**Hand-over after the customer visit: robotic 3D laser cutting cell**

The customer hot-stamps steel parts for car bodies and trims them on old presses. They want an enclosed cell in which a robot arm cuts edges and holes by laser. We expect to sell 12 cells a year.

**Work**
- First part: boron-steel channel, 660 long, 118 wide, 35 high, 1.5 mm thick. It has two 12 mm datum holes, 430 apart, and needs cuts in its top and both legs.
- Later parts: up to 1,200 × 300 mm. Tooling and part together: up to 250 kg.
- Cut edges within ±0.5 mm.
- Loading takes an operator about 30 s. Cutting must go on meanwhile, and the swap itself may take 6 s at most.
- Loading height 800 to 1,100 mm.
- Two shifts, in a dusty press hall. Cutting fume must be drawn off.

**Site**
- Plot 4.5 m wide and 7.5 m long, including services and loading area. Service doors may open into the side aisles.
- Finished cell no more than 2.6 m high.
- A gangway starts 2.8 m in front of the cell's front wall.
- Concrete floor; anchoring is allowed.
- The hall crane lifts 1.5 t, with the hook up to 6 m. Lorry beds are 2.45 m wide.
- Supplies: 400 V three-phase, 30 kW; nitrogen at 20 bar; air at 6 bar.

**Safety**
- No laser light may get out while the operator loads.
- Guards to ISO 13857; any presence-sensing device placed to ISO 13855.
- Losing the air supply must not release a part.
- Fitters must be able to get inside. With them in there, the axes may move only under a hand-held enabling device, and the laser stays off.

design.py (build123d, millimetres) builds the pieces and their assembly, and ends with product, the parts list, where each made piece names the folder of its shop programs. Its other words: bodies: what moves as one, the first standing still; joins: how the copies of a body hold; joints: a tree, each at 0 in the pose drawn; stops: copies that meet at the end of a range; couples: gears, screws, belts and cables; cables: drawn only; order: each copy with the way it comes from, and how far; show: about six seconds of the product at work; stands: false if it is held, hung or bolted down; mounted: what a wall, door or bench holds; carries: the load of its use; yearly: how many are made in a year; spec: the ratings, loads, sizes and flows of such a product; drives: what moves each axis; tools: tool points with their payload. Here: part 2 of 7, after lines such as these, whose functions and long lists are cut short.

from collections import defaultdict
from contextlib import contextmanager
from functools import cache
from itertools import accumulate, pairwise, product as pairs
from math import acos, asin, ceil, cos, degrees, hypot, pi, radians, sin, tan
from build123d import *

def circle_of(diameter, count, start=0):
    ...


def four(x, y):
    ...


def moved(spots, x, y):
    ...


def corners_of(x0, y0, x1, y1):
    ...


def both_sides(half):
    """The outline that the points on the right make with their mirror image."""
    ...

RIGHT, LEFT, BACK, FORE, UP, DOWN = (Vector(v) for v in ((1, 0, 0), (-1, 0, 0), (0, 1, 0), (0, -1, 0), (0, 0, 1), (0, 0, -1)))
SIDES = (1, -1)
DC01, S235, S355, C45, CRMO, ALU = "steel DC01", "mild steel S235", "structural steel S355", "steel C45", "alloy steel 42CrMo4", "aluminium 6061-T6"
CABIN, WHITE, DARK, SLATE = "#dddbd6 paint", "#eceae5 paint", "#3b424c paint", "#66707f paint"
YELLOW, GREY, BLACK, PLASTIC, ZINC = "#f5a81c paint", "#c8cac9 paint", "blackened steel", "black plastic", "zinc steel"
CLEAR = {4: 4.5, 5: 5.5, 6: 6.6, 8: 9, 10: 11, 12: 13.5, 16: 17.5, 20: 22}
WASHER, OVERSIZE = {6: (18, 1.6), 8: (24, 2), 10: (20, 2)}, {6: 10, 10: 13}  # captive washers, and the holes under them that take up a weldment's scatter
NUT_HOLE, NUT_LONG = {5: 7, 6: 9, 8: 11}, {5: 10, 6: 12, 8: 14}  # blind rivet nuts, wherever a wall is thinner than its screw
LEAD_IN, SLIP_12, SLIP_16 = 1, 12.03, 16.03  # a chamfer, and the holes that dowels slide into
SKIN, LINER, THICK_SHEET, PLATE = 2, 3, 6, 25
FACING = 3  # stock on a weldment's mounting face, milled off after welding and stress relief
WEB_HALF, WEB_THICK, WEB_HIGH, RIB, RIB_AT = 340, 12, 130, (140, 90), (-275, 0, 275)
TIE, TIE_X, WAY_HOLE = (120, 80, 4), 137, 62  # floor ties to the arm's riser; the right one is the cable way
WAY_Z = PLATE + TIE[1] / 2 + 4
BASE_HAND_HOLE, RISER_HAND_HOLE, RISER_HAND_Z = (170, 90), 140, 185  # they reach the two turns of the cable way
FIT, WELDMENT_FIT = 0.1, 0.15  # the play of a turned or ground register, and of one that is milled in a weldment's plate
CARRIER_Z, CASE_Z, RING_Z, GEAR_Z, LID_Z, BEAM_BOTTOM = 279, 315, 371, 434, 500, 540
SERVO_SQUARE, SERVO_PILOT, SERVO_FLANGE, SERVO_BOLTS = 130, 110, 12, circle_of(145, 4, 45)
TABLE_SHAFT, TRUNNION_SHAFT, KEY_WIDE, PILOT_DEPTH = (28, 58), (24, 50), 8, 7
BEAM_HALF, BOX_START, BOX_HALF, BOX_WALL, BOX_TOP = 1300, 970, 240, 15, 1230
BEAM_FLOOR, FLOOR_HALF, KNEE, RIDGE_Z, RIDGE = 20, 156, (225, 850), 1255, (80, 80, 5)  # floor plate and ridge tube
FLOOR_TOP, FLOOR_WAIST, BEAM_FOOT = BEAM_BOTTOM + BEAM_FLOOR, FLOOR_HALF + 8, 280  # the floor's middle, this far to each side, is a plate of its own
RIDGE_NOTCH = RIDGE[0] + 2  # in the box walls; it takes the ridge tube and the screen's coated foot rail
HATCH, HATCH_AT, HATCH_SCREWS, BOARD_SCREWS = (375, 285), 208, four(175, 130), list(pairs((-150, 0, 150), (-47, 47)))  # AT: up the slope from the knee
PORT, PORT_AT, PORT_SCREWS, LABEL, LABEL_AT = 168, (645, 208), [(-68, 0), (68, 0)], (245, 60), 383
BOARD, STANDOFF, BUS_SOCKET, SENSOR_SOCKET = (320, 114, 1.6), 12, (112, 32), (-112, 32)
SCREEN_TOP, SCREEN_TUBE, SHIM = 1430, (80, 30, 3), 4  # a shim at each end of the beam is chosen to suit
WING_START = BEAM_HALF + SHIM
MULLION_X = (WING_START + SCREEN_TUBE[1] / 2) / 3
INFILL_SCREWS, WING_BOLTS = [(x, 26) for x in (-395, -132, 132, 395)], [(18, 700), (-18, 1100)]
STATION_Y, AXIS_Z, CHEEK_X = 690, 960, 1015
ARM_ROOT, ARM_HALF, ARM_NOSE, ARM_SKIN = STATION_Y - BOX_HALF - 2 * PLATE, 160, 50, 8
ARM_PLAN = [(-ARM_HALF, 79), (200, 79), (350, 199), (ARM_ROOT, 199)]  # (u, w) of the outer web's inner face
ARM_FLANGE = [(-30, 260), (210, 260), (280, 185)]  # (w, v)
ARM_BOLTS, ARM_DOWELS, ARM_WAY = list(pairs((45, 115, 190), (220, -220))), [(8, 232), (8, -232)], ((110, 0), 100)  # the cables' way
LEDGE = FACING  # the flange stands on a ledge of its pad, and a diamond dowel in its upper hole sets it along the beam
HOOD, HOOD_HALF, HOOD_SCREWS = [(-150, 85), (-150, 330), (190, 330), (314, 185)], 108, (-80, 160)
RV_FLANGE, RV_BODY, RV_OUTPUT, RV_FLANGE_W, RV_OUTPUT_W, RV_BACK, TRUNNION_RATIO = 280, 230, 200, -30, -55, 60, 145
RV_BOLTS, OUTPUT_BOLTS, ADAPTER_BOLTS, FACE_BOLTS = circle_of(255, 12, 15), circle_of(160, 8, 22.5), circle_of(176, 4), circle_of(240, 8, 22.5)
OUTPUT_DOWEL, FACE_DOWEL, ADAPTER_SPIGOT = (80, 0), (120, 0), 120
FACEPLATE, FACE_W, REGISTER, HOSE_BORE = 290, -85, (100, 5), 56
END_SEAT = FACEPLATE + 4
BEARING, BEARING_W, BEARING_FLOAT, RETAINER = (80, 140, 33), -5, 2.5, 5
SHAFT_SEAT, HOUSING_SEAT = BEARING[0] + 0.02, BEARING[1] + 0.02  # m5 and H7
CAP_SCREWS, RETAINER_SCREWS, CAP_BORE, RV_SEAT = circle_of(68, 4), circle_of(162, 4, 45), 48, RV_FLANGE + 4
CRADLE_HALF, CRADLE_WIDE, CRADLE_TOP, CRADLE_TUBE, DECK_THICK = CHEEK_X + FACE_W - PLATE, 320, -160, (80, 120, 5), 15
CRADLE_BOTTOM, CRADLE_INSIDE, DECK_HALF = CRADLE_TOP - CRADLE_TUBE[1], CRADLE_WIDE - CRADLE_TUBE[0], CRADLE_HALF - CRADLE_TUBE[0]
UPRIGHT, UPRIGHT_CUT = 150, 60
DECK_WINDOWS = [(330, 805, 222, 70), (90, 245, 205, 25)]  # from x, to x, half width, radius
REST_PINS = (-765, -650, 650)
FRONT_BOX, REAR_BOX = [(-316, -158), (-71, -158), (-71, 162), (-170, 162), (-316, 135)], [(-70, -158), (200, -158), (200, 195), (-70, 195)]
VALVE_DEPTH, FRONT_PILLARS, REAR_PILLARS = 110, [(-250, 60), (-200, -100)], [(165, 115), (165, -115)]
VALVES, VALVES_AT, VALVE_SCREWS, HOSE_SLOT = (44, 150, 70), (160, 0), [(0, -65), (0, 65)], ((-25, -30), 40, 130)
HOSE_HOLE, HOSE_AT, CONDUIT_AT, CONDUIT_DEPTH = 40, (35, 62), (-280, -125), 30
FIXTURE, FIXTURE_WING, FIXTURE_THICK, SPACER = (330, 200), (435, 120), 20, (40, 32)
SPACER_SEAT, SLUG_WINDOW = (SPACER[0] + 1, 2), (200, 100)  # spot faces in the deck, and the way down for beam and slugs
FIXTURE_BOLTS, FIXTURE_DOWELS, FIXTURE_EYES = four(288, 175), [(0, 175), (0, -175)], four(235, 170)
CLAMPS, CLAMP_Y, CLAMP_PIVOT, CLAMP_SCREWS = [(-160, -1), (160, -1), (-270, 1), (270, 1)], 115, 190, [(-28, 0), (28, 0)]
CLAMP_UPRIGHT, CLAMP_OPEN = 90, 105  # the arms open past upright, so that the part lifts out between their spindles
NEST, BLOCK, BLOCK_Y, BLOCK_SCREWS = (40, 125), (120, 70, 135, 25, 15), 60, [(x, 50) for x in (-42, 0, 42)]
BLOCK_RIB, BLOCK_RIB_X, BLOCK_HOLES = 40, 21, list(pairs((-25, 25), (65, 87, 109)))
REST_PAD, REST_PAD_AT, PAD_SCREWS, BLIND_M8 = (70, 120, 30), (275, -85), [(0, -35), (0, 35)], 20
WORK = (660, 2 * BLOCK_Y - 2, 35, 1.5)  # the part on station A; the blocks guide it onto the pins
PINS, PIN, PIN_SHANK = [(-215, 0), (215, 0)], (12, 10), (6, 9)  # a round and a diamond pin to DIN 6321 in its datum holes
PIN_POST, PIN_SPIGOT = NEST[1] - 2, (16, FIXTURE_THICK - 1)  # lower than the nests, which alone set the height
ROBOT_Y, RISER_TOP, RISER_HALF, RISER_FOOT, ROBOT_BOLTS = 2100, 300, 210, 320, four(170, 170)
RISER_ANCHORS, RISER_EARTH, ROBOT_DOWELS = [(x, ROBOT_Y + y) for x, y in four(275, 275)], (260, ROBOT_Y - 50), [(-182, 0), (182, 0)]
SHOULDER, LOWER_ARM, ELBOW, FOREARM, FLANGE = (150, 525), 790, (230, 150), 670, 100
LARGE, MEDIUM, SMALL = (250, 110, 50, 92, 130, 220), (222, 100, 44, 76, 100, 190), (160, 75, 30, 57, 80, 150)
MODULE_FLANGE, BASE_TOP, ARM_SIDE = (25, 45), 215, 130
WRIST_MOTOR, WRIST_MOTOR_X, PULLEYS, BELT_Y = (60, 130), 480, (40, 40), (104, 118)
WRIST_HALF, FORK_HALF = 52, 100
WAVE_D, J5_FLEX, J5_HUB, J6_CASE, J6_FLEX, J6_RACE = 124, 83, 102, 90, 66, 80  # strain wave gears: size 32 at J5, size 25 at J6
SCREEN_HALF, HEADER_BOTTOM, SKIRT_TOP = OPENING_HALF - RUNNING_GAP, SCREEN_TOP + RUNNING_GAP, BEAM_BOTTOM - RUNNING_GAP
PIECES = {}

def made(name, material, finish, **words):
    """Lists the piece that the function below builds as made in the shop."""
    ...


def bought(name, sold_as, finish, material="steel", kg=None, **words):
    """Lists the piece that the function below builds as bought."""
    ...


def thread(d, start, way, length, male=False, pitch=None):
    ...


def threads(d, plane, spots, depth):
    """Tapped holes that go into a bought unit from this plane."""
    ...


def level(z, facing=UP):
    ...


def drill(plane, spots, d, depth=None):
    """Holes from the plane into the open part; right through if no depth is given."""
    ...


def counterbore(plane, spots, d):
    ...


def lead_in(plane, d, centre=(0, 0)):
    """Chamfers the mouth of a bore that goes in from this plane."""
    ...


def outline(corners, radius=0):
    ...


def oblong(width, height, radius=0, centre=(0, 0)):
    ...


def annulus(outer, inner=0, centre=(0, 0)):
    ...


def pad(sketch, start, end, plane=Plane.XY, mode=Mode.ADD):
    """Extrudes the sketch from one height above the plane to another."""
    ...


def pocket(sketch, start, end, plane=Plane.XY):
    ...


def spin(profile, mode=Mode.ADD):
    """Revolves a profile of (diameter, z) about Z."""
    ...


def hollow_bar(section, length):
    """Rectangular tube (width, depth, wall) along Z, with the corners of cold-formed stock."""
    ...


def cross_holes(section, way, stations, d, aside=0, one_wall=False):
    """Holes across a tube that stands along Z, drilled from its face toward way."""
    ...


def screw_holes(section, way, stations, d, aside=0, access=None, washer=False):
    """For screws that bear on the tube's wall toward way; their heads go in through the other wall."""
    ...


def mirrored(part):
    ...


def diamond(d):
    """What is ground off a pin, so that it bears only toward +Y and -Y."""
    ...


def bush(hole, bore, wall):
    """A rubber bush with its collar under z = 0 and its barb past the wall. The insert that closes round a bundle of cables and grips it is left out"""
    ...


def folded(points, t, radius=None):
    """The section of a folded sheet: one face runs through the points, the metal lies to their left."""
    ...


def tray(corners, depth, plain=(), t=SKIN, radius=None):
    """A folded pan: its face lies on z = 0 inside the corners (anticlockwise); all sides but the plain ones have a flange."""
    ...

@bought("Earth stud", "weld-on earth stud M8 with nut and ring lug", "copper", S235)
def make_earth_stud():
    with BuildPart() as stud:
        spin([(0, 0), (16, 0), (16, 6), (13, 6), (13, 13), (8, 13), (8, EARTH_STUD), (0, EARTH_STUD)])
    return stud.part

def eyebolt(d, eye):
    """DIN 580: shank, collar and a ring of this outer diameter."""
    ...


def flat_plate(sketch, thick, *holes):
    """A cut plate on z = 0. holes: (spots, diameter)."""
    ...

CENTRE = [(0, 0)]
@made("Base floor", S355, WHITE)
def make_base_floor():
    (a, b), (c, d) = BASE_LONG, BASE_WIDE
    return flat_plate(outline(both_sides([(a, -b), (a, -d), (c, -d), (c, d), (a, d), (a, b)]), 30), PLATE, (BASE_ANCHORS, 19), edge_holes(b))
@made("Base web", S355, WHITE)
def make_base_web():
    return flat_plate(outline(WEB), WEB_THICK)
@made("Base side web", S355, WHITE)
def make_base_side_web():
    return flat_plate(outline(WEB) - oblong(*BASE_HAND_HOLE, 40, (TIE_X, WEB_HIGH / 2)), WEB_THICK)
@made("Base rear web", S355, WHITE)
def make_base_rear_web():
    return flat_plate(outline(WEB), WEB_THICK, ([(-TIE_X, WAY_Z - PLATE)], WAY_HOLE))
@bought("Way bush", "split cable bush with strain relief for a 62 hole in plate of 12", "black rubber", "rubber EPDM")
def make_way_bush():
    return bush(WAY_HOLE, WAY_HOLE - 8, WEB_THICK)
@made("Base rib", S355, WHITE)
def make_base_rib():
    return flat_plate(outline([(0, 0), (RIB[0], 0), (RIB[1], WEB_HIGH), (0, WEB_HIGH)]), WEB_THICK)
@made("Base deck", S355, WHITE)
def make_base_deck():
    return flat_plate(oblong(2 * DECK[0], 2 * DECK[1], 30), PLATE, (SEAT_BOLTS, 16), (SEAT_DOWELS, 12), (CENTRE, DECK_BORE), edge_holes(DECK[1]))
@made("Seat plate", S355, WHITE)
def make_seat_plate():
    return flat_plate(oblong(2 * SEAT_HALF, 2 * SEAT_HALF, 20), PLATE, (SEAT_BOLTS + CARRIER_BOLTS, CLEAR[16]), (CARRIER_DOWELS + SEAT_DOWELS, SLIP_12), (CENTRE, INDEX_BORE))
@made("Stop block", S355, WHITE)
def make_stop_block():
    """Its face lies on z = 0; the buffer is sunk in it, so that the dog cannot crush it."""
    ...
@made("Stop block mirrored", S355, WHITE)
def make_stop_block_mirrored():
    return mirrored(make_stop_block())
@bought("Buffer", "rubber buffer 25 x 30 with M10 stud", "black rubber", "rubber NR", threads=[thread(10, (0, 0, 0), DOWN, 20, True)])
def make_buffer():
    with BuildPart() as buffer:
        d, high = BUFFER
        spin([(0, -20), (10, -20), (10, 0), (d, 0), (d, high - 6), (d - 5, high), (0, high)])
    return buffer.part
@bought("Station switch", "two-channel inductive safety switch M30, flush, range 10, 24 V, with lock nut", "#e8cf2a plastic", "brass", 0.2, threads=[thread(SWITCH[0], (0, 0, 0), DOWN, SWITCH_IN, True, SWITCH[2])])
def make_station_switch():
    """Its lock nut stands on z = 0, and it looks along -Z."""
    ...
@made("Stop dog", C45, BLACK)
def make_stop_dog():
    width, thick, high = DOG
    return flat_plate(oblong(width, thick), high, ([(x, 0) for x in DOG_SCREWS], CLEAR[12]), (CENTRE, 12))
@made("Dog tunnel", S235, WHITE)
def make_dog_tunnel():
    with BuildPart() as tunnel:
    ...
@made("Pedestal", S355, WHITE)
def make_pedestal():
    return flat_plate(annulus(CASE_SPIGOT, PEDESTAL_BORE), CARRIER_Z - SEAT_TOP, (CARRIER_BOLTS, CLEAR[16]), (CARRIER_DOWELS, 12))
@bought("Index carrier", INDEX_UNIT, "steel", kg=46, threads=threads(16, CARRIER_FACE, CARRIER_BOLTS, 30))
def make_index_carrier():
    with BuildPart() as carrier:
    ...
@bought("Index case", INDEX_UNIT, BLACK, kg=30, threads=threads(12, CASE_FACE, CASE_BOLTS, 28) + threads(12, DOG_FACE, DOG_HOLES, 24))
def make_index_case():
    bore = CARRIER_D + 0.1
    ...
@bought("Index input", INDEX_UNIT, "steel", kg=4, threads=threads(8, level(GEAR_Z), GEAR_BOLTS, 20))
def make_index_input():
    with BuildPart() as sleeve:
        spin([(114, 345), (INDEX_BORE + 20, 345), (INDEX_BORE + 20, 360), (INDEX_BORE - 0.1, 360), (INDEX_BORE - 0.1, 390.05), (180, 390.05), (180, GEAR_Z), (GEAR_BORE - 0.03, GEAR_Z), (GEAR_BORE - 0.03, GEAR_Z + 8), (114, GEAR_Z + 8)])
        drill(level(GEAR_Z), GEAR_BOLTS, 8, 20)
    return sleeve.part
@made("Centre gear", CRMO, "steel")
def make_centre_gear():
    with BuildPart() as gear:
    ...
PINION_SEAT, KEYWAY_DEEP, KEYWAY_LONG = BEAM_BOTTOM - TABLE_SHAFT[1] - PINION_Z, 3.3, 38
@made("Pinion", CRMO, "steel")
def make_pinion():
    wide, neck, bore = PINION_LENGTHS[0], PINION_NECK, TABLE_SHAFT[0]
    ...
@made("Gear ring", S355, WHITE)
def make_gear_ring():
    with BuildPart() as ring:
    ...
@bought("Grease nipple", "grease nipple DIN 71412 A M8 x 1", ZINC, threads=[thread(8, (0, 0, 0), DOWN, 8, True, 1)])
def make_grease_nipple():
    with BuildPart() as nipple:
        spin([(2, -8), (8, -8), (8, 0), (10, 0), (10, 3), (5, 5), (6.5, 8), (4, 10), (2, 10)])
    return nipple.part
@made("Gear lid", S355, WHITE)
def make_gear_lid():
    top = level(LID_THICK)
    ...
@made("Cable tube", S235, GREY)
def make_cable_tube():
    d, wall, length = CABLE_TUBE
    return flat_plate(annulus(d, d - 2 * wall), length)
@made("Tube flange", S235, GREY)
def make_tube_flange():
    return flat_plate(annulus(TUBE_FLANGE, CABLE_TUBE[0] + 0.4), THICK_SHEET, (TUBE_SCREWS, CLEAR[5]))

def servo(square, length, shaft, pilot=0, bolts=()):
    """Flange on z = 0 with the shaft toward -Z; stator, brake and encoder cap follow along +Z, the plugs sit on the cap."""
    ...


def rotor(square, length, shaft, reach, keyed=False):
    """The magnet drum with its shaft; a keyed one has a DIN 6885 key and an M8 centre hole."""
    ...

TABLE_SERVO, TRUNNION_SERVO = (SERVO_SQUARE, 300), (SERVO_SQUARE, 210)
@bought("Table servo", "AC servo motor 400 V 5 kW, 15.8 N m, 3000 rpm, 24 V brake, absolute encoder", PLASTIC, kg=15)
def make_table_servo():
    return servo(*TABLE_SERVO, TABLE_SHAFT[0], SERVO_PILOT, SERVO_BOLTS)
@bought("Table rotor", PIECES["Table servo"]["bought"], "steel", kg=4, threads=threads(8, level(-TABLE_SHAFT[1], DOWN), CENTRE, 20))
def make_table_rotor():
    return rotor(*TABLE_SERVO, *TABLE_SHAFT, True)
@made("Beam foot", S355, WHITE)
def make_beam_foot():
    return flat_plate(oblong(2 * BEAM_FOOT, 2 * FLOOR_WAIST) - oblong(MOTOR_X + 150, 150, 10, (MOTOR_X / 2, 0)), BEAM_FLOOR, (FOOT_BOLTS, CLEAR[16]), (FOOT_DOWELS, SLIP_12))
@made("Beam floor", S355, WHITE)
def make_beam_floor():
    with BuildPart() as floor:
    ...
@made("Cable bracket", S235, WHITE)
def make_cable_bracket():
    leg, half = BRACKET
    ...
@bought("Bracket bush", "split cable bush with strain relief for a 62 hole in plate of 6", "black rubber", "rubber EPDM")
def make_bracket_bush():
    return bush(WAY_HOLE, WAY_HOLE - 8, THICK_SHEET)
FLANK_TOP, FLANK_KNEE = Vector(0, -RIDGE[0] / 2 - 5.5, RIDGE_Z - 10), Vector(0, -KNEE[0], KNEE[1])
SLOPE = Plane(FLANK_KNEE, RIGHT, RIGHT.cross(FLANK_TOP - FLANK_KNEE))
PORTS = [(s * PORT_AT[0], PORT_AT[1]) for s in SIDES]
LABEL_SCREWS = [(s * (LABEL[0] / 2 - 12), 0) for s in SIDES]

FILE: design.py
@made("Beam flank", S235, WHITE)
def make_beam_flank():
    with BuildPart() as flank:
        pad(folded([(FLANK_TOP.Y, FLANK_TOP.Z), (FLANK_KNEE.Y, FLANK_KNEE.Z), (-FLOOR_HALF, FLOOR_TOP)], THICK_SHEET), -BOX_START, BOX_START, Plane.YZ)
        pocket(oblong(HATCH[0] - 44, HATCH[1] - 44, 8, (0, HATCH_AT)), -THICK_SHEET, 0, SLOPE)
        drill(SLOPE, PORTS, PORT - 56, THICK_SHEET)
        drill(SLOPE, moved(HATCH_SCREWS, 0, HATCH_AT) + moved(LABEL_SCREWS, 0, LABEL_AT) + [spot for port in PORTS for spot in moved(PORT_SCREWS, *port)], 6, THICK_SHEET)
    return flank.part


@made("Ridge tube", S355, WHITE)
def make_ridge_tube():
    return plain_tube(RIDGE, 2 * BEAM_HALF)


def box_wall():
    """X across the beam, Y up; notched for the ridge tube."""
    return outline(both_sides([(BOX_HALF, FLOOR_TOP), (BOX_HALF, BOX_TOP), (RIDGE[0] / 2 + 12, RIDGE_Z + 12), (RIDGE_NOTCH / 2, RIDGE_Z + 12), (RIDGE_NOTCH / 2, RIDGE_Z - RIDGE[1])]))


@made("Inner box wall", S355, WHITE)
def make_inner_box_wall():
    return flat_plate(box_wall(), BOX_WALL, ([(0, AXIS_Z)], 200))


@made("Outer box wall", S355, WHITE)
def make_outer_box_wall():
    return flat_plate(box_wall(), BOX_WALL, (WING_BOLTS, 10))


@made("Arm pad", S355, WHITE)
def make_arm_pad():
    """X is the arm's w, Y its v. Face and ledge of all four pads are milled on the welded beam."""
    start, end, bottom = BOX_START - CHEEK_X, BEAM_HALF - CHEEK_X, FLOOR_TOP - AXIS_Z
    with BuildPart() as plate:
        pad(outline(corners_of(start, bottom, end, BOX_TOP - AXIS_Z)), 0, PLATE)
        pad(outline(corners_of(start, bottom, end, -ARM_FLANGE[0][1])), PLATE, PLATE + LEDGE)
        for spots, d in ((ARM_BOLTS, 16), (ARM_DOWELS[:1], 12), ([ARM_WAY[0]], ARM_WAY[1])):
            drill(level(PLATE), spots, d)
    return plate.part


@made("Arm pad mirrored", S355, WHITE)
def make_arm_pad_mirrored():
    return mirrored(make_arm_pad())


BOX_ROOF = Vector(0, RIDGE[0] / 2 - BOX_HALF, BOX_TOP - RIDGE_Z + 9)


@made("Box roof", S235, WHITE)
def make_box_roof():
    return flat_plate(outline(corners_of(BOX_START + BOX_WALL, 0, BEAM_HALF - BOX_WALL, BOX_ROOF.length - 0.6)), THICK_SHEET)


@made("Hatch cover", DC01, SLATE)
def make_hatch_cover():
    return flat_plate(oblong(*HATCH, 6), LINER, (HATCH_SCREWS, CLEAR[6]), (BOARD_SCREWS, CLEAR[4]))


@made("Port cover", DC01, SLATE)
def make_port_cover():
    return flat_plate(annulus(PORT), LINER, (PORT_SCREWS, CLEAR[6]))


@made("Station label", DC01, DARK)
def make_station_label():
    return flat_plate(oblong(*LABEL, 8), LINER, (LABEL_SCREWS, CLEAR[6]))


@made("Sensor board", "FR4", "green")
def make_sensor_board():
    return flat_plate(oblong(*BOARD[:2]), BOARD[2], (BOARD_SCREWS, 4.3))


@bought("Board pillar", "hexagon spacer M4 x 12, tapped through", "brass", "brass", threads=threads(4, level(STANDOFF), CENTRE, STANDOFF))
def make_board_pillar():
    with BuildPart() as pillar:
        with BuildSketch():
            RegularPolygon(3.5, 6, major_radius=False)
            Circle(2, mode=Mode.SUBTRACT)
        extrude(amount=STANDOFF)
    return pillar.part


SCREEN_BAR = SCREEN_TUBE[1]
BAY_WIDE, BAY_HIGH = 2 * MULLION_X - SCREEN_BAR, SCREEN_TOP - RIDGE_Z - 2 * SCREEN_BAR
WING_WIDE, WING_HIGH = SCREEN_HALF - WING_START - 2 * SCREEN_BAR, SCREEN_TOP - SCREEN_BAR - BEAM_BOTTOM


@made("Screen top rail", S235, DARK)
def make_screen_top_rail():
    return plain_tube(SCREEN_TUBE, 2 * SCREEN_HALF)


@made("Screen foot rail", S235, DARK)
def make_screen_foot_rail():
    return plain_tube(SCREEN_TUBE, 2 * WING_START)


@made("Mullion", S235, DARK)
def make_mullion():
    return plain_tube(SCREEN_TUBE, BAY_HIGH)


@made("Wing upright", S235, DARK)
def make_wing_upright():
    """The outer one's holes let the driver through to the inner one's bolts."""
    with BuildPart() as upright:
        hollow_bar(SCREEN_TUBE, WING_HIGH)
        for x, z in WING_BOLTS:
            screw_holes(SCREEN_TUBE, BACK, [z - BEAM_BOTTOM], 10, -x, washer=True)
    return upright.part


@made("Wing shim", S235, DARK)
def make_wing_shim():
    return flat_plate(outline(corners_of(-SCREEN_TUBE[0] / 2, BEAM_BOTTOM, SCREEN_TUBE[0] / 2, RIDGE_Z)), SHIM, (WING_BOLTS, OVERSIZE[10]))


@made("Wing rail", S235, DARK)
def make_wing_rail():
    return plain_tube(SCREEN_TUBE, WING_WIDE)


@made("Wing sheet", DC01, DARK)
def make_wing_sheet():
    return flat_plate(oblong(WING_WIDE, WING_HIGH - SCREEN_BAR, centre=(0, (WING_HIGH + SCREEN_BAR) / 2)), LINER)


@made("Infill frame", S235, DARK)
def make_infill_frame():
    return flat_plate(oblong(BAY_WIDE, BAY_HIGH, centre=(0, BAY_HIGH / 2)) - oblong(BAY_WIDE - 60, BAY_HIGH - 60, 8, (0, BAY_HIGH / 2 + 12)), THICK_SHEET, (INFILL_SCREWS, 6))


@made("Infill", DC01, DARK)
def make_infill():
    return flat_plate(oblong(BAY_WIDE - 12, BAY_HIGH - 12, 3, (0, BAY_HIGH / 2)), LINER, (INFILL_SCREWS, CLEAR[6]))


def arm_side(root):
    """The arm seen along the axis, from its chamfered nose to u = root."""
    return outline([(root, -ARM_HALF), (root, ARM_HALF), (ARM_NOSE - ARM_HALF, ARM_HALF), (-ARM_HALF, ARM_HALF - ARM_NOSE), (-ARM_HALF, ARM_NOSE - ARM_HALF), (ARM_NOSE - ARM_HALF, -ARM_HALF)])


@made("Arm flange", S355, WHITE)
def make_arm_flange():
    return flat_plate(outline([*((w, -v) for w, v in ARM_FLANGE), *reversed(ARM_FLANGE)], 6), PLATE, (ARM_BOLTS, CLEAR[16]), (ARM_DOWELS, SLIP_12), ([ARM_WAY[0]], ARM_WAY[1]))


@made("Arm cheek", S355, WHITE)
def make_arm_cheek():
    """The seat on z = 0 and the bore are milled on the welded arm, square to its flange."""
    with BuildPart() as cheek:
        pad(arm_side(ARM_ROOT), -FACING, PLATE)
        pocket(annulus(RV_SEAT), -FACING, 0)
        drill(level(PLATE), RV_BOLTS, 10)
        drill(level(PLATE), CENTRE, RV_BODY)
        lead_in(level(0, DOWN), RV_BODY)
    return cheek.part


@made("Arm deck", S235, WHITE)
def make_arm_deck():
    nose = ARM_NOSE - ARM_HALF + 6
    with BuildPart() as deck:
        with BuildSketch() as plan:
            Polygon((nose, PLATE), (ARM_ROOT, PLATE), *reversed(ARM_PLAN[1:]), (nose, ARM_PLAN[0][1]), align=None)
            fillet(plan.vertices().sort_by_distance((*ARM_PLAN[2], 0))[0], 10)
        extrude(amount=ARM_SKIN)
    return deck.part


@made("Arm nose", S235, WHITE)
def make_arm_nose():
    a, b = ARM_HALF, ARM_HALF - ARM_NOSE
    with BuildPart() as nose:
        pad(folded([(-b, a), (-a, b), (-a, -b), (-b, -a)], ARM_SKIN), PLATE, ARM_PLAN[0][1])
    return nose.part


WEB_W = ARM_PLAN[0][1] + THICK_SHEET
WEB_FROM, WEB_TO = (Vector(u, 0, w) for u, w in ARM_PLAN[1:3])
WEB_SLANT = Plane((WEB_FROM + WEB_TO) / 2, WEB_TO - WEB_FROM, (WEB_TO - WEB_FROM).cross(BACK))
HOOD_HOLES = list(pairs(HOOD_SCREWS, (HOOD_HALF + 14, -HOOD_HALF - 14)))


@made("Arm web", S235, WHITE)
def make_arm_web():
    with BuildPart() as web:
        pad(folded(ARM_PLAN, THICK_SHEET), -ARM_HALF, ARM_HALF, Plane.XZ)
        pad(arm_side(ARM_ROOT), 0, 300, mode=Mode.INTERSECT)
        drill(level(WEB_W), CENTRE, RV_OUTPUT + 4)
        drill(level(WEB_W), HOOD_HOLES, 6)
        drill(WEB_SLANT, [(-10, 0)], 70, THICK_SHEET)
    return web.part


@made("Hood wrap", DC01, "#727f99 paint")
def make_hood_wrap():
    with BuildPart() as wrap:
        pad(folded(HOOD[::-1], SKIN), -HOOD_HALF, HOOD_HALF, Plane.XZ)
    return wrap.part


@made("Hood lid", DC01, "#727f99 paint")
def make_hood_lid():
    """X is u, Y is w; the tab stands up along +Z."""
    with BuildPart() as lid:
        tray([HOOD[0], (ARM_PLAN[1][0] - 12, WEB_W), *HOOD[:0:-1]], 24, plain=(1, 2, 3, 4))
        drill(Plane((0, WEB_W, 0), RIGHT, FORE), [(u, 14) for u in HOOD_SCREWS], CLEAR[6], SKIN)
    return lid.part


@made("Hood lid mirrored", DC01, "#727f99 paint")
def make_hood_lid_mirrored():
    with BuildPart() as lid:
        add(make_hood_lid())
        mirror(about=Plane.XY, mode=Mode.REPLACE)
    return lid.part


RV_UNIT, OUTPUT_FACE = "cycloidal reducer RV-160E, 145:1, with main bearings, lip seal and input gear", level(RV_OUTPUT_W, DOWN)
INPUT_END, SHAFT_END = 10, RV_BACK + PLATE - TRUNNION_SHAFT[1]


@bought("Trunnion case", RV_UNIT, BLACK, kg=11, threads=threads(8, level(RV_BACK), ADAPTER_BOLTS, 18))
def make_trunnion_case():
    bore, body = RV_OUTPUT + 0.1, RV_BODY - WELDMENT_FIT
    with BuildPart() as case:
        spin([(bore, RV_FLANGE_W), (RV_FLANGE, RV_FLANGE_W), (RV_FLANGE, 0), (body, 0), (body, RV_BACK - LEAD_IN), (body - 2 * LEAD_IN, RV_BACK), (ADAPTER_SPIGOT, RV_BACK), (ADAPTER_SPIGOT, 36), (bore, 36),
              (bore, -5.05), (bore - 16, -5.05), (bore - 16, -19.95), (bore, -19.95)])
        drill(Plane.XY, RV_BOLTS, CLEAR[10])
        drill(level(RV_BACK), ADAPTER_BOLTS, 8, 18)
    return case.part


@bought("Trunnion carrier", RV_UNIT, "steel", kg=14.5, threads=threads(12, OUTPUT_FACE, OUTPUT_BOLTS, 24))
def make_trunnion_carrier():
    with BuildPart() as carrier:
        spin([(42, RV_OUTPUT_W), (RV_OUTPUT - 2, RV_OUTPUT_W), (RV_OUTPUT, RV_OUTPUT_W + 1), (RV_OUTPUT, -20), (RV_OUTPUT - 16, -20), (RV_OUTPUT - 16, -5), (RV_OUTPUT, -5), (RV_OUTPUT, 13), (42, 13)])
        for spot in circle_of(105, 3):
            pad(annulus(84, centre=spot), 13, 25)
        drill(OUTPUT_FACE, OUTPUT_BOLTS, 12, 24)
        drill(OUTPUT_FACE, [OUTPUT_DOWEL], SLIP_12, 18)
    return carrier.part


@bought("Trunnion input", RV_UNIT, "steel", kg=0.5)
def make_trunnion_input():
    bore = TRUNNION_SHAFT[0]
    with BuildPart() as gear:
        spin([(CLEAR[8], INPUT_END), (20, INPUT_END), (20, 27), (40, 27), (40, 76), (bore, 76), (bore, SHAFT_END), (CLEAR[8], SHAFT_END)])
        pocket(oblong(8, KEY_WIDE, centre=(bore / 2 + KEYWAY_DEEP - 4, 0)), SHAFT_END + 2, 76)
    return gear.part


@made("Motor adapter", C45, BLACK)
def make_motor_adapter():
    spigot = ADAPTER_SPIGOT - FIT
    with BuildPart() as adapter:
        spin([(60, -5), (spigot - 2 * LEAD_IN, -5), (spigot, LEAD_IN - 5), (spigot, 0), (RV_OUTPUT, 0), (RV_OUTPUT, PLATE), (SERVO_PILOT + 2 * LEAD_IN, PLATE), (SERVO_PILOT, PLATE - LEAD_IN), (SERVO_PILOT, PLATE - PILOT_DEPTH), (60, PLATE - PILOT_DEPTH)])
        drill(level(PLATE), ADAPTER_BOLTS, CLEAR[8])
        drill(level(PLATE), SERVO_BOLTS, 8)
    return adapter.part


@bought("Trunnion servo", "AC servo motor 400 V 2 kW, 9.55 N m, 3000 rpm at most, 24 V brake, absolute encoder", PLASTIC, kg=8.5)
def make_trunnion_servo():
    return servo(*TRUNNION_SERVO, TRUNNION_SHAFT[0], SERVO_PILOT, SERVO_BOLTS)


@bought("Trunnion rotor", PIECES["Trunnion servo"]["bought"], "steel", kg=2.5, threads=threads(8, level(-TRUNNION_SHAFT[1], DOWN), CENTRE, 20))
def make_trunnion_rotor():
    return rotor(*TRUNNION_SERVO, *TRUNNION_SHAFT, True)


FACE_THICK = RV_OUTPUT_W - FACE_W


@made("Faceplate", C45, "steel")
def make_faceplate():
    """z = 0 is the face that carries the frame; the recess at the back takes the reducer's output or the idle shaft."""
    boss, recess, back = REGISTER[0] - WELDMENT_FIT, RV_OUTPUT + FIT, FACE_THICK + REGISTER[1]
    with BuildPart() as plate:
        spin([(HOSE_BORE, -REGISTER[1]), (boss - 2 * LEAD_IN, -REGISTER[1]), (boss, LEAD_IN - REGISTER[1]), (boss, 0), (FACEPLATE, 0), (FACEPLATE, back),
              (recess + 2 * LEAD_IN, back), (recess, back - LEAD_IN), (recess, FACE_THICK), (HOSE_BORE, FACE_THICK)])
        counterbore(level(0, DOWN), OUTPUT_BOLTS, 12)
        drill(level(0, DOWN), FACE_BOLTS, 16)
        drill(level(0, DOWN), [OUTPUT_DOWEL, FACE_DOWEL], 12)
    return plate.part


@bought("Bore cap", "rubber-cased sealing cap 56 x 8", "black rubber", "rubber NBR")
def make_bore_cap():
    """Keeps the reducer's grease in. 
    The flange faces of reducer, adapter and motor get liquid gasket, which is left out"""
    d = HOSE_BORE + 0.3
    with BuildPart() as cap:
        spin([(0, 0), (d, 0), (d, 7), (d - 1, 8), (d - 5, 8), (d - 5, 2), (0, 2)])
    return cap.part


BEARING_END, SHAFT_FLANGE = BEARING_W + BEARING[2], 20


@made("Idle shaft", C45, "steel")
def make_idle_shaft():
    seat = SHAFT_SEAT
    with BuildPart() as shaft:
        spin([(HOSE_BORE, RV_OUTPUT_W), (RV_OUTPUT - 2 * LEAD_IN, RV_OUTPUT_W), (RV_OUTPUT, RV_OUTPUT_W + LEAD_IN), (RV_OUTPUT, RV_OUTPUT_W + SHAFT_FLANGE), (94, RV_OUTPUT_W + SHAFT_FLANGE), (94, BEARING_W),
              (seat, BEARING_W), (seat, BEARING_END - LEAD_IN), (seat - 2 * LEAD_IN, BEARING_END), (HOSE_BORE, BEARING_END)])
        drill(OUTPUT_FACE, OUTPUT_BOLTS, 12)
        drill(OUTPUT_FACE, [OUTPUT_DOWEL], SLIP_12)
        drill(level(BEARING_END), CAP_SCREWS, 5, 15)
    return shaft.part


@made("Idle housing", C45, BLACK)
def make_idle_housing():
    """The bearing's outer ring floats between the shoulder and the retainer."""
    body, end, shoulder, bore = RV_BODY - WELDMENT_FIT, BEARING_END + BEARING_FLOAT, BEARING_W - BEARING_FLOAT, HOUSING_SEAT
    with BuildPart() as housing:
        spin([(126, RV_FLANGE_W), (RV_FLANGE, RV_FLANGE_W), (RV_FLANGE, 0), (body, 0), (body, end - LEAD_IN), (body - 2 * LEAD_IN, end), (bore + 2 * LEAD_IN, end), (bore, end - LEAD_IN), (bore, shoulder), (126, shoulder)])
        drill(Plane.XY, RV_BOLTS, CLEAR[10])
        drill(level(end), RETAINER_SCREWS, 6, 16)
    return housing.part


@bought("Bearing inner", "self-aligning ball bearing 2216-2RS, 80 x 140 x 33", "steel", kg=0.9)
def make_bearing_inner():
    with BuildPart() as ring:
        spin([(BEARING[0], 0), (100, 0), (100, 8), (116, 8), (116, BEARING[2] - 8), (100, BEARING[2] - 8), (100, BEARING[2]), (BEARING[0], BEARING[2])])
    return ring.part


@bought("Bearing outer", PIECES["Bearing inner"]["bought"], "steel", kg=1.1)
def make_bearing_outer():
    wide = BEARING[2]
    with BuildPart() as ring:
        spin([(100.1, 1), (122, 1), (122, 0), (BEARING[1], 0), (BEARING[1], wide), (122, wide), (122, wide - 1), (100.1, wide - 1), (100.1, wide - 7.95), (116.1, wide - 7.95), (116.1, 7.95), (100.1, 7.95)])
    return ring.part


@made("Shaft cap", S235, ZINC)
def make_shaft_cap():
    return flat_plate(annulus(94, CAP_BORE), RETAINER, (CAP_SCREWS, CLEAR[5]))


@bought("Shaft bush", "split cable bush with strain relief for a 48 hole in plate of 5", "black rubber", "rubber EPDM")
def make_shaft_bush():
    return bush(CAP_BORE, CAP_BORE - 8, RETAINER)


@made("Bearing retainer", S235, ZINC)
def make_bearing_retainer():
    return flat_plate(annulus(184, 126), RETAINER, (RETAINER_SCREWS, CLEAR[6]))


@made("Frame rail", S355, WHITE)
def make_frame_rail():
    with BuildPart() as tube:
        hollow_bar(CRADLE_TUBE, 2 * CRADLE_HALF)
        cross_holes(CRADLE_TUBE, BACK, [CRADLE_HALF + x for x in REST_PINS], NUT_HOLE[8], one_wall=True)
    return tube.part


@made("Frame cross tube", S355, WHITE)
def make_frame_cross_tube():
    return plain_tube(CRADLE_TUBE, 2 * CRADLE_INSIDE)


@made("Frame deck", S355, WHITE)
def make_frame_deck():
    with BuildPart() as deck:
        pad(oblong(2 * DECK_HALF, 2 * CRADLE_INSIDE), -DECK_THICK, 0)
        for s, (start, end, half, radius) in pairs(SIDES, DECK_WINDOWS):
            pocket(oblong(end - start, 2 * half, radius, (s * (start + end) / 2, 0)), -DECK_THICK, 0)
        pocket(oblong(*SLUG_WINDOW), -DECK_THICK, 0)
        drill(Plane.XY, FIXTURE_BOLTS, *SPACER_SEAT)
        drill(Plane.XY, FIXTURE_BOLTS, 12)
        drill(Plane.XY, FIXTURE_DOWELS, 16)
    return deck.part


END_HALF, END_HOLES = CRADLE_WIDE - 2, ((FACE_BOLTS, CLEAR[16]), ([FACE_DOWEL], SLIP_12), (CENTRE, REGISTER[0]))
VALVE_BOX_HOLES = FRONT_PILLARS + REAR_PILLARS + moved(VALVE_SCREWS, *VALVES_AT)
UPRIGHT_LINE = both_sides([(UPRIGHT, CRADLE_TOP), (UPRIGHT, UPRIGHT - UPRIGHT_CUT), (UPRIGHT - UPRIGHT_CUT, UPRIGHT)])


def end_plate(corners, seat, *holes):
    """The faceplate's seat is sunk in the outer side; the two seats and registers are milled on the welded frame, on one axis."""
    with BuildPart() as plate:
        pad(outline(corners, 8), 0, PLATE)
        pad(outline(corners, 8), *sorted((seat.origin.Z, seat.offset(FACING).origin.Z)))
        pocket(annulus(END_SEAT), 0, FACING, seat)
        for spots, d in (*END_HOLES, *holes):
            drill(level(PLATE), spots, d)
        lead_in(seat, REGISTER[0])
    return plate.part


@made("Drive end plate", S355, WHITE)
def make_drive_end_plate():
    return end_plate([(END_HALF, CRADLE_BOTTOM), (END_HALF, CRADLE_TOP), *UPRIGHT_LINE, (-END_HALF, CRADLE_TOP), (-END_HALF, CRADLE_BOTTOM)], level(PLATE))


@made("Idle end plate", S355, WHITE)
def make_idle_end_plate():
    top, rear = CRADLE_BOTTOM + 438, REAR_BOX[1][0]
    corners = [(-END_HALF, CRADLE_BOTTOM), (END_HALF, CRADLE_BOTTOM), (END_HALF, CRADLE_TOP), (rear, CRADLE_TOP), (rear, top), (FRONT_BOX[3][0], top), (-END_HALF, FRONT_BOX[4][1])]
    return end_plate(corners, level(0, DOWN), (VALVE_BOX_HOLES, 6))


@made("Upright band", S235, WHITE)
def make_upright_band():
    with BuildPart() as band:
        pad(folded(UPRIGHT_LINE, THICK_SHEET), 0, CRADLE_TUBE[0])
    return band.part


def valve_cover(corners, plain, pillars):
    """Seen from the frame's middle; its flanges reach to the end plate along -Z."""
    with BuildPart() as cover:
        tray(corners, VALVE_DEPTH, plain)
        drill(level(SKIN), pillars, CLEAR[6], SKIN)
        mirror(about=Plane.XY, mode=Mode.REPLACE)
    return cover.part


@made("Front valve cover", DC01, WHITE)
def make_front_valve_cover():
    with BuildPart() as cover:
        add(valve_cover(FRONT_BOX, (0, 1), FRONT_PILLARS))
        drill(Plane.XY, [CONDUIT_AT], HOSE_HOLE, SKIN)
    return cover.part


@made("Rear valve cover", DC01, WHITE)
def make_rear_valve_cover():
    centre, width, high = HOSE_SLOT
    with BuildPart() as cover:
        add(valve_cover(REAR_BOX, (0,), REAR_PILLARS))
        pocket(oblong(width, high, width / 2 - 1, centre), -SKIN, 0)
        drill(Plane.YZ.offset(REAR_BOX[1][0]), [(s * HOSE_AT[0], -HOSE_AT[1]) for s in SIDES], HOSE_HOLE, SKIN)
        drill(Plane.YZ.offset(REAR_BOX[0][0] + SKIN), [(CONDUIT_AT[1], CONDUIT_DEPTH - VALVE_DEPTH)], HOSE_HOLE, SKIN)
    return cover.part


@bought("Cover grommet", "grommet for a 40 hole in sheet of 2", "black rubber", "rubber EPDM")
def make_cover_grommet():
    return bush(HOSE_HOLE, HOSE_HOLE - 5, SKIN)


PILLAR = VALVE_DEPTH - SKIN


@bought("Cover pillar", "hexagon spacer M6 x 108, male and female", ZINC, threads=[thread(6, (0, 0, 0), DOWN, 10, True), *threads(6, level(PILLAR), CENTRE, 14)])
def make_cover_pillar():
    with BuildPart() as pillar:
        with BuildSketch():
            RegularPolygon(5, 6, major_radius=False)
        extrude(amount=PILLAR)
        pad(annulus(6), -10, 0)
        drill(level(PILLAR), CENTRE, 6, 14)
    return pillar.part


@bought("Valve block", "valve terminal, two 5/3 valves that close all ports without current, 24 V 2 W, 6 bar", "aluminium", "aluminium", 0.7)
def make_valve_block():
    width, length, high = VALVES
    with BuildPart() as block:
        pad(oblong(width, length, 3), 0, 12)
        for s in SIDES:
            pad(oblong(width / 2 - 2, length - 40, 2, (s * width / 4, 0)), 12, high)
        drill(level(12), VALVE_SCREWS, CLEAR[6])
    return block.part


@made("Rest pin", C45, "steel")
def make_rest_pin():
    with BuildPart() as pin:
        spin([(CLEAR[8], 0), (44, 0), (44, 12), (22, 12), (22, 38), (16, 44), (CLEAR[8], 44)])
    return pin.part

def clamp_place(x, side):
    """A clamp's arm points along its own +Y when shut."""
    return Pos(x, side * CLAMP_Y) * Rot(0, 0, 90 + 90 * side)


NESTS = [(x, 0) for x, _ in CLAMPS]
PAD_HOLES = [spot for s in SIDES for spot in moved(PAD_SCREWS, s * REST_PAD_AT[0], REST_PAD_AT[1])]


@made("Fixture plate", S355, BLACK)
def make_fixture_plate():
    (a, b), (c, d) = FIXTURE, FIXTURE_WING
    tapped = [spot for x, side in CLAMPS for spot in moved(CLAMP_SCREWS, x, side * CLAMP_Y)] + [(x, s * (BLOCK_Y + y)) for s, (x, y) in pairs(SIDES, BLOCK_SCREWS)]
    return flat_plate(outline(both_sides([(a, -b), (a, -d), (c, -d), (c, d), (a, d), (a, b)]), 10) - oblong(*SLUG_WINDOW, 10), FIXTURE_THICK,
                      (FIXTURE_BOLTS, CLEAR[12]), (FIXTURE_DOWELS, SLIP_16), (PINS, PIN_SPIGOT[0]), (FIXTURE_EYES, 10), (tapped, 8), (NESTS + PAD_HOLES, CLEAR[8]))


@made("Fixture spacer", C45, BLACK)
def make_fixture_spacer():
    return flat_plate(annulus(SPACER[0], CLEAR[12]), SPACER[1])


@made("Nest post", C45, BLACK)
def make_nest_post():
    d, high = NEST
    with BuildPart() as nest:
        spin([(0, 0), (d, 0), (d, high - 25), (d - 12, high - 19), (d - 12, high - 1), (d - 14, high), (0, high)])
        drill(Plane.XY, CENTRE, 8, BLIND_M8)
    return nest.part


@made("Pin post", C45, BLACK)
def make_pin_post():
    d, spigot, long = NEST[0], PIN_SPIGOT[0] - 0.03, PIN_SPIGOT[1]
    with BuildPart() as post:
        spin([(0, -long), (spigot - 2 * LEAD_IN, -long), (spigot, LEAD_IN - long), (spigot, 0), (d, 0), (d, PIN_POST - 25), (d - 20, PIN_POST - 15), (d - 20, PIN_POST), (0, PIN_POST)])
        drill(level(-long, DOWN), CENTRE, 8, BLIND_M8)
        drill(level(PIN_POST), CENTRE, PIN_SHANK[0], PIN_SHANK[1] + 3)
    return post.part


@bought("Round pin", "hardened and ground locating pin DIN 6321 B 12 x 10", "steel")
def make_round_pin():
    (d, high), (shank, deep) = PIN, PIN_SHANK
    with BuildPart() as pin:
        spin([(0, -deep), (shank - 1, -deep), (shank + 0.02, 1 - deep), (shank + 0.02, 0), (d - 0.01, 0), (d - 0.01, high - 4), (d - 2.2, high), (0, high)])
    return pin.part


@bought("Diamond pin", "hardened and ground locating pin DIN 6321 C 12 x 10", "steel")
def make_diamond_pin():
    with BuildPart() as pin:
        add(make_round_pin())
        pocket(diamond(PIN[0]), 0, PIN[1])
    return pin.part


@made("Locating block", S355, BLACK)
def make_locating_block():
    width, depth, high, wall, foot = BLOCK
    with BuildPart() as block:
        pad(outline([(0, 0), (depth, 0), (depth, foot), (wall, foot), (wall, high), (0, high)]), -width / 2, width / 2, Plane.YZ)
        drill(level(foot), BLOCK_SCREWS, CLEAR[8])
        drill(Plane.XZ, BLOCK_HOLES, CLEAR[6])
    return block.part


@made("Block rib", S355, BLACK)
def make_block_rib():
    reach = BLOCK[1] - BLOCK[3]
    return flat_plate(outline([(0, 0), (reach, 0), (reach, 5), (5, BLOCK_RIB), (0, BLOCK_RIB)]), THICK_SHEET)


@made("Rest pad", C45, "#6b6766 paint")
def make_rest_pad():
    width, length, high = REST_PAD
    with BuildPart() as rest:
        pad(oblong(width, length), 0, high)
        drill(Plane.XY, PAD_SCREWS, 8, BLIND_M8)
    return rest.part


@bought("Fixture eye", "eyebolt DIN 580 M10", ZINC, threads=[thread(10, (0, 0, 0), DOWN, 17, True)])
def make_fixture_eye():
    return eyebolt(10, 45)


CLAMP_UNIT = f"toggle clamp with pneumatic cylinder, bore 32, 6 bar, 55 N m, opens {CLAMP_OPEN} degrees, locks past centre, with two 24 V sensors"


@bought("Clamp body", CLAMP_UNIT, BLACK, "aluminium", 1.3)
def make_clamp_body():
    with BuildPart() as body:
        pad(oblong(76, 50, 5), 0, 10)
        pad(oblong(38, 44, 8), 10, 110)
        pad(oblong(34, 36, 3), 110, CLAMP_PIVOT)
        pad(annulus(36, centre=(0, CLAMP_PIVOT)), -17, 17, Plane.YZ)
        pocket(oblong(14.2, 60), CLAMP_PIVOT - 24, CLAMP_PIVOT + 20)
        drill(Plane.YZ, [(0, CLAMP_PIVOT)], 10.05)
        drill(level(10), CLAMP_SCREWS, CLEAR[8])
        for z in (25, 95):
            pad(annulus(12, centre=(0, z)), 22, 36, Plane.XZ)
    return body.part


@bought("Clamp arm", CLAMP_UNIT, ZINC, kg=0.4)
def make_clamp_arm():
    """About its pivot, shut: the spindle's tip lies on the part."""
    drop = CLAMP_PIVOT - NEST[1] - WORK[3]
    with BuildPart() as arm:
        pad(oblong(CLAMP_Y + 50, 20, 9, (CLAMP_Y / 2 + 13, 0)), -7, 7, Plane.YZ)
        pad(annulus(10, 6), -20, 20, Plane.YZ)
        pad(oblong(40, 62, 10, (0, 65)) - oblong(26, 46, 4, (0, 65)), -4, 4)
        pad(annulus(10, centre=(0, CLAMP_Y)), 8 - drop, 22)
        pad(annulus(20, centre=(0, CLAMP_Y)), -drop, 8 - drop)
    return arm.part


@bought("Clamp lever", "push-on hand lever with knurled stem for a toggle clamp", "#d8302a plastic", "PA6", 0.02)
def make_clamp_lever():
    """The hand lever on the end of one clamp's pivot."""
    with BuildPart() as lever:
        pad(oblong(95, 14, 6, (37, 0)), 20, 34, Plane.YZ)
        pad(annulus(6.04), 8, 20, Plane.YZ)
    return lever.part


@bought("Workpiece", "hot-stamped channel of boron steel, the part to be cut", "steel", prop=True)
def make_workpiece():
    length, width, leg, t = WORK
    with BuildPart() as work:
        pad(folded([(width / 2, t - leg), (width / 2, t), (-width / 2, t), (-width / 2, t - leg)], t), -length / 2, length / 2, Plane.YZ)
        drill(level(t), PINS, PIN[0] + 0.05, t)
    return work.part


@made("Floor tie", S355, WHITE)
def make_floor_tie():
    return plain_tube(TIE, ROBOT_Y - RISER_HALF - WEB_HALF)


@made("Riser foot", S355, WHITE)
def make_riser_foot():
    return flat_plate(oblong(2 * RISER_FOOT, 2 * RISER_FOOT, 30), PLATE, (moved(RISER_ANCHORS, 0, -ROBOT_Y), 19))


@made("Riser wall", S355, WHITE)
def make_riser_wall():
    return flat_plate(outline(corners_of(-RISER_HALF, 0, RISER_HALF - WEB_THICK, RISER_TOP - 2 * PLATE)), WEB_THICK, ([(TIE_X, WAY_Z - PLATE)], WAY_HOLE), ([(0, RISER_HAND_Z - PLATE)], RISER_HAND_HOLE))


@made("Riser top", S355, WHITE)
def make_riser_top():
    return flat_plate(oblong(2 * RISER_HALF + 16, 2 * RISER_HALF + 16, 10), PLATE, (ROBOT_BOLTS, 20), (ROBOT_DOWELS, 12))


ROBOT = "six-axis robot arm, 25 kg, reach 1850, with AC servo motors, brakes, encoders, cycloidal and strain wave reducers"
IVORY, IRON, LIGHT_ALLOY = "#e9e6dc paint", "ductile iron", "aluminium A356"


def sections(rows, axis, wall=0):
    """The rounded sections for a loft, from rows of (along, a0, a1, b0, b1, radius), square to Z or X, smaller all round by wall."""
    plane = {Axis.Z: Plane.XY, Axis.X: Plane.YZ}[axis]
    return [plane.offset(at) * oblong(a1 - a0 - 2 * wall, b1 - b0 - 2 * wall, max(r - wall, 2), ((a0 + a1) / 2, (b0 + b1) / 2)) for at, a0, a1, b0, b1, r in rows]


def across(d, start, end, centre=(0, 0), bore=0, mode=Mode.ADD):
    """A barrel along Y from y = start to end, about (x, z)."""
    pad(annulus(d, bore, centre), -end, -start, Plane.XZ, mode)


def module_case(size):
    """The output face lies on z = 0; the motor stands on the cover, off the axis toward +X."""
    d, length, bore, offset, square, _ = size
    body, inner, room, (low, high) = 0.88 * d, 0.76 * d + 0.1, 0.88 * d - 10, MODULE_FLANGE
    with BuildPart() as case:
        spin([(inner, 8), (body, 8), (body, low), (d, low), (d, high), (body, high), (body, length), (bore, length), (bore, length - 8), (room, length - 8), (room, length - 24), (inner, length - 24),
              (inner, 39.95), (inner - 12, 39.95), (inner - 12, 25.05), (inner, 25.05)])
        for spot in circle_of(0.94 * d, 12, 15):
            pad(annulus(0.05 * d, centre=spot), low - 8, low)
        drill(level(length), [(offset, 0)], 0.14 * square + 1, 8)
    return case.part


def module_carrier(size):
    d, length, bore, *_ = size
    with BuildPart() as carrier:
        spin([(bore, 0), (0.76 * d, 0), (0.76 * d, 25), (0.76 * d - 12, 25), (0.76 * d - 12, 40), (0.76 * d, 40), (0.76 * d, length - 23), (bore + 8, length - 23), (bore + 8, length - 9), (bore, length - 9)])
    return carrier.part


@bought("Large reducer case", ROBOT, BLACK, kg=7.5)
def make_large_reducer_case():
    return module_case(LARGE)


@bought("Large reducer carrier", ROBOT, "steel", kg=12)
def make_large_reducer_carrier():
    return module_carrier(LARGE)


@bought("Large servo", ROBOT, PLASTIC, kg=10.5)
def make_large_servo():
    """3 kW, 14.3 N m, with brake and absolute encoder."""
    return servo(*LARGE[4:], 0.14 * LARGE[4])


@bought("Large rotor", ROBOT, "steel", kg=3)
def make_large_rotor():
    return rotor(*LARGE[4:], 0.14 * LARGE[4], 22)


@bought("Medium reducer case", ROBOT, BLACK, kg=5.5)
def make_medium_reducer_case():
    return module_case(MEDIUM)


@bought("Medium reducer carrier", ROBOT, "steel", kg=9)
def make_medium_reducer_carrier():
    return module_carrier(MEDIUM)


@bought("Medium servo", ROBOT, PLASTIC, kg=5.5)
def make_medium_servo():
    """2 kW, 6.4 N m, with brake and absolute encoder."""
    return servo(*MEDIUM[4:], 0.14 * MEDIUM[4])


@bought("Medium rotor", ROBOT, "steel", kg=1.5)
def make_medium_rotor():
    return rotor(*MEDIUM[4:], 0.14 * MEDIUM[4], 22)


@bought("Small reducer case", ROBOT, BLACK, kg=2.2)
def make_small_reducer_case():
    return module_case(SMALL)


@bought("Small reducer carrier", ROBOT, "steel", kg=3)
def make_small_reducer_carrier():
    return module_carrier(SMALL)


@bought("Small servo", ROBOT, PLASTIC, kg=2.4)
def make_small_servo():
    """0.75 kW, 2.4 N m, with brake and absolute encoder."""
    return servo(*SMALL[4:], 0.14 * SMALL[4])


@bought("Small rotor", ROBOT, "steel", kg=0.6)
def make_small_rotor():
    return rotor(*SMALL[4:], 0.14 * SMALL[4], 22)


@bought("Robot base", ROBOT, DARK, IRON)
def make_robot_base():
    with BuildPart() as base:
        pad(oblong(400, 400, 30), 0, PLATE)
        spin([(0, PLATE), (330, PLATE), (310, 70), (270, 170), (260, BASE_TOP), (0, BASE_TOP)])
        pad(oblong(130, 170, 12, (-150, 0)), PLATE, 165)
        spin([(0, 0), (300, 0), (286, 65), (246, 165), (236, BASE_TOP - 20), (LARGE[2], BASE_TOP - 20), (LARGE[2], BASE_TOP), (0, BASE_TOP)], Mode.SUBTRACT)
        pocket(oblong(130, 140, 4, (-160, 0)), 40, 150)
        drill(level(PLATE), ROBOT_BOLTS, CLEAR[20])
        drill(level(PLATE), [(y, x) for x, y in ROBOT_DOWELS], SLIP_12)
    return base.part


def screw_heads(spots, z):
    for spot in spots:
        pad(annulus(8, centre=spot), z, z + 3)


@bought("Connector plate", ROBOT, GREY, "aluminium")
def make_connector_plate():
    """With the socket of the arm's cable and the box of the encoders' 3.6 V cells."""
    with BuildPart() as plate:
        pad(oblong(150, 130, 6), 0, 4)
        pad(oblong(44, 80, 5, (-25, 0)), 4, 36)
        pad(oblong(44, 70, 5, (35, 0)), 4, 24)
        screw_heads(four(66, 56), 4)
    return plate.part


@bought("Turret", ROBOT, IVORY, IRON)
def make_turret():
    seat, top, face = BASE_TOP + MODULE_FLANGE[1], BASE_TOP + LARGE[1], ARM_SIDE - MODULE_FLANGE[1]
    column = [(top - 10, 34, 150, -95, face, 30), (top + 45, 38, 190, -45, face, 30), (top + 90, 36, 240, 5, face, 24), (top + 140, 26, 274, 20, face, 20)]
    with BuildPart() as turret:
        loft(sections(column, Axis.Z))
        pocket(annulus(0.88 * LARGE[0]), seat, top)
        spin([(0.88 * LARGE[0], seat), (320, seat), (340, seat + 15), (340, top - 15), (320, top), (0.88 * LARGE[0], top)])
        across(290, ARM_SIDE - LARGE[1], face, SHOULDER)
        loft(sections([(top, *column[0][1:]), column[1], (top + 70, 44, 205, -12, face, 26)], Axis.Z, 14), mode=Mode.SUBTRACT)
        across(0.88 * LARGE[0], -100, ARM_SIDE, SHOULDER, mode=Mode.SUBTRACT)
    return turret.part


HUBS, HUB_OUTSIDE = ((0, 260, LARGE[2]), (LOWER_ARM, 220, MEDIUM[2])), ARM_SIDE + 125


@bought("Lower arm", ROBOT, IVORY, LIGHT_ALLOY)
def make_lower_arm():
    rows = [(40, -112, 112, ARM_SIDE + 4, HUB_OUTSIDE - 6, 36), (230, -88, 88, ARM_SIDE + 4, HUB_OUTSIDE - 2, 42), (520, -70, 70, ARM_SIDE + 4, HUB_OUTSIDE - 8, 42), (LOWER_ARM - 40, -90, 90, ARM_SIDE + 4, HUB_OUTSIDE - 10, 34)]
    with BuildPart() as arm:
        loft(sections(rows, Axis.Z))
        for z, d, _ in HUBS:
            across(d, ARM_SIDE, HUB_OUTSIDE, (0, z))
        loft(sections(rows, Axis.Z, 12), mode=Mode.SUBTRACT)
        for z, d, bore in HUBS:
            across(d - 30, ARM_SIDE + 20, HUB_OUTSIDE - 10, (0, z), mode=Mode.SUBTRACT)
            across(150, ARM_SIDE + 20, HUB_OUTSIDE, (0, z), mode=Mode.SUBTRACT)
            across(bore, ARM_SIDE, HUB_OUTSIDE, (0, z), mode=Mode.SUBTRACT)
    return arm.part


@bought("Hub cover", ROBOT, DARK, "aluminium")
def make_hub_cover():
    with BuildPart() as cover:
        spin([(0, 12), (130, 12), (146, 0), (186, 0), (186, 4), (150, 4), (134, 16), (0, 16)])
        screw_heads(circle_of(170, 6), 4)
    return cover.part


ELBOW_ROWS = [(-30, -70, 80, 124, 262, 30), (70, -82, 85, 84, 268, 36), (ELBOW[0] - SMALL[1], -82, 85, 66, 262, 56)]


@bought("Elbow housing", ROBOT, IVORY, LIGHT_ALLOY)
def make_elbow_housing():
    seat = ELBOW[0] - MODULE_FLANGE[1]
    with BuildPart() as housing:
        loft(sections(ELBOW_ROWS, Axis.X))
        across(250, ARM_SIDE - MEDIUM[1], ARM_SIDE - MODULE_FLANGE[1])
        loft(sections(ELBOW_ROWS, Axis.X, 8), mode=Mode.SUBTRACT)
        _, y0, y1, z0, z1, r = ELBOW_ROWS[-1]
        pad(oblong(y1 - y0, z1 - z0, r, ((y0 + y1) / 2, (z0 + z1) / 2)), ELBOW_ROWS[-1][0], seat, Plane.YZ)
        pocket(annulus(0.88 * SMALL[0], centre=(0, ELBOW[1])), ELBOW_ROWS[-1][0], seat, Plane.YZ)
        across(0.88 * MEDIUM[0], ARM_SIDE - MEDIUM[1], ARM_SIDE, mode=Mode.SUBTRACT)
        pocket(annulus(56, centre=(30, -25)), 60, 125)
    return housing.part


@bought("Elbow cover", ROBOT, DARK, "aluminium")
def make_elbow_cover():
    _, y0, y1, z0, z1, r = ELBOW_ROWS[0]
    with BuildPart() as cover:
        pad(oblong(y1 - y0, z1 - z0, r), 0, 40)
        fillet(cover.edges().group_by(Axis.Z)[-1], 14)
        pocket(oblong(y1 - y0 - 14, z1 - z0 - 14, r - 7), 0, 33)
    return cover.part


FORK_ROOT = FOREARM - 115


@bought("Forearm", ROBOT, IVORY, LIGHT_ALLOY)
def make_forearm():
    rows = [(0, -62, 62, -62, 62, 60), (130, -54, 54, -54, 54, 50), (280, -58, 58, -52, 52, 44), (420, -FORK_HALF, FORK_HALF, -56, 56, 30)]
    with BuildPart() as arm:
        loft(sections(rows, Axis.X))
        pad(oblong(2 * FORK_HALF, 112, 30), rows[-1][0], FOREARM, Plane.YZ)
        across(WAVE_D + 20, -FORK_HALF, FORK_HALF, (FOREARM, 0))
        loft(sections([(12, *rows[0][1:]), *rows[1:]], Axis.X, 7), mode=Mode.SUBTRACT)
        pocket(oblong(2 * FORK_HALF - 34, 98, 23, (-10, 0)), rows[-1][0], FORK_ROOT - 8, Plane.YZ)
        pocket(oblong(30, 60, 8, (22 - FORK_HALF, 0)), FORK_ROOT - 8, FOREARM + 25, Plane.YZ)
        pocket(oblong(2 * WRIST_HALF + 8, 200), FORK_ROOT, FOREARM + 100, Plane.YZ)
        pocket(annulus(SMALL[2]), 0, 12, Plane.YZ)
        across(WAVE_D, 0, FORK_HALF, (FOREARM, 0), mode=Mode.SUBTRACT)
        across(40.1, -FORK_HALF + 10, 0, (FOREARM, 0), mode=Mode.SUBTRACT)
        across(16, 0, FORK_HALF, (WRIST_MOTOR_X, 0), mode=Mode.SUBTRACT)
    return arm.part


@bought("Wrist servo", ROBOT, PLASTIC, kg=1.4)
def make_wrist_servo():
    """0.6 kW, 1.9 N m, with brake and absolute encoder."""
    return servo(*WRIST_MOTOR, 12)


MOTOR_SEAT = FORK_HALF - 27


@bought("Wrist rotor", ROBOT, "steel", kg=0.4)
def make_wrist_rotor():
    """With the toothed pulley of the J5 belt."""
    with BuildPart() as drum:
        add(rotor(*WRIST_MOTOR, 12, BELT_Y[0] - MOTOR_SEAT))
        pad(annulus(PULLEYS[0]), MOTOR_SEAT - BELT_Y[1], MOTOR_SEAT - BELT_Y[0])
    return drum.part


@bought("Wrist belt", ROBOT, "black rubber", "rubber")
def make_wrist_belt():
    """Toothed belt, 5 mm pitch; its teeth are not drawn"""
    span, (small, large) = FOREARM - WRIST_MOTOR_X, PULLEYS
    lean = acos((small - large) / 2 / span)
    with BuildPart() as belt:
        for grow, mode in ((2.5, Mode.ADD), (0, Mode.SUBTRACT)):
            a, b = small / 2 + grow, large / 2 + grow
            with BuildSketch():
                with BuildLine():
                    ends = [(x + r * cos(lean), s * r * sin(lean)) for x, r, s in ((0, a, 1), (0, a, -1), (span, b, -1), (span, b, 1))]
                    ThreePointArc(ends[0], (-a, 0), ends[1])
                    Line(ends[1], ends[2])
                    ThreePointArc(ends[2], (span + b, 0), ends[3])
                    Line(ends[3], ends[0])
                make_face()
            extrude(amount=BELT_Y[1] - BELT_Y[0] - 2, mode=mode)
    return belt.part


@bought("Belt cover", ROBOT, DARK, "aluminium")
def make_belt_cover():
    span = FOREARM - WRIST_MOTOR_X
    with BuildPart() as cover:
        pad(oblong(span + 76, 72, 35, (span / 2, 0)), 0, 26)
        fillet(cover.edges().group_by(Axis.Z)[-1], 5)
        pocket(oblong(span + 70, 66, 32, (span / 2, 0)), 0, 22)
    return cover.part


@bought("J5 spline", ROBOT, BLACK, kg=1.9)
def make_j5_spline():
    """Circular spline and output bearing of the strain wave gear; Z is the wrist's y."""
    with BuildPart() as case:
        spin([(J5_HUB + 0.1, WRIST_HALF + 4), (WAVE_D, WRIST_HALF + 4), (WAVE_D, FORK_HALF), (14.1, FORK_HALF), (14.1, FORK_HALF - 8), (J5_FLEX + 1, FORK_HALF - 8), (J5_FLEX + 1, 76.05), (J5_HUB + 0.1, 76.05)])
    return case.part
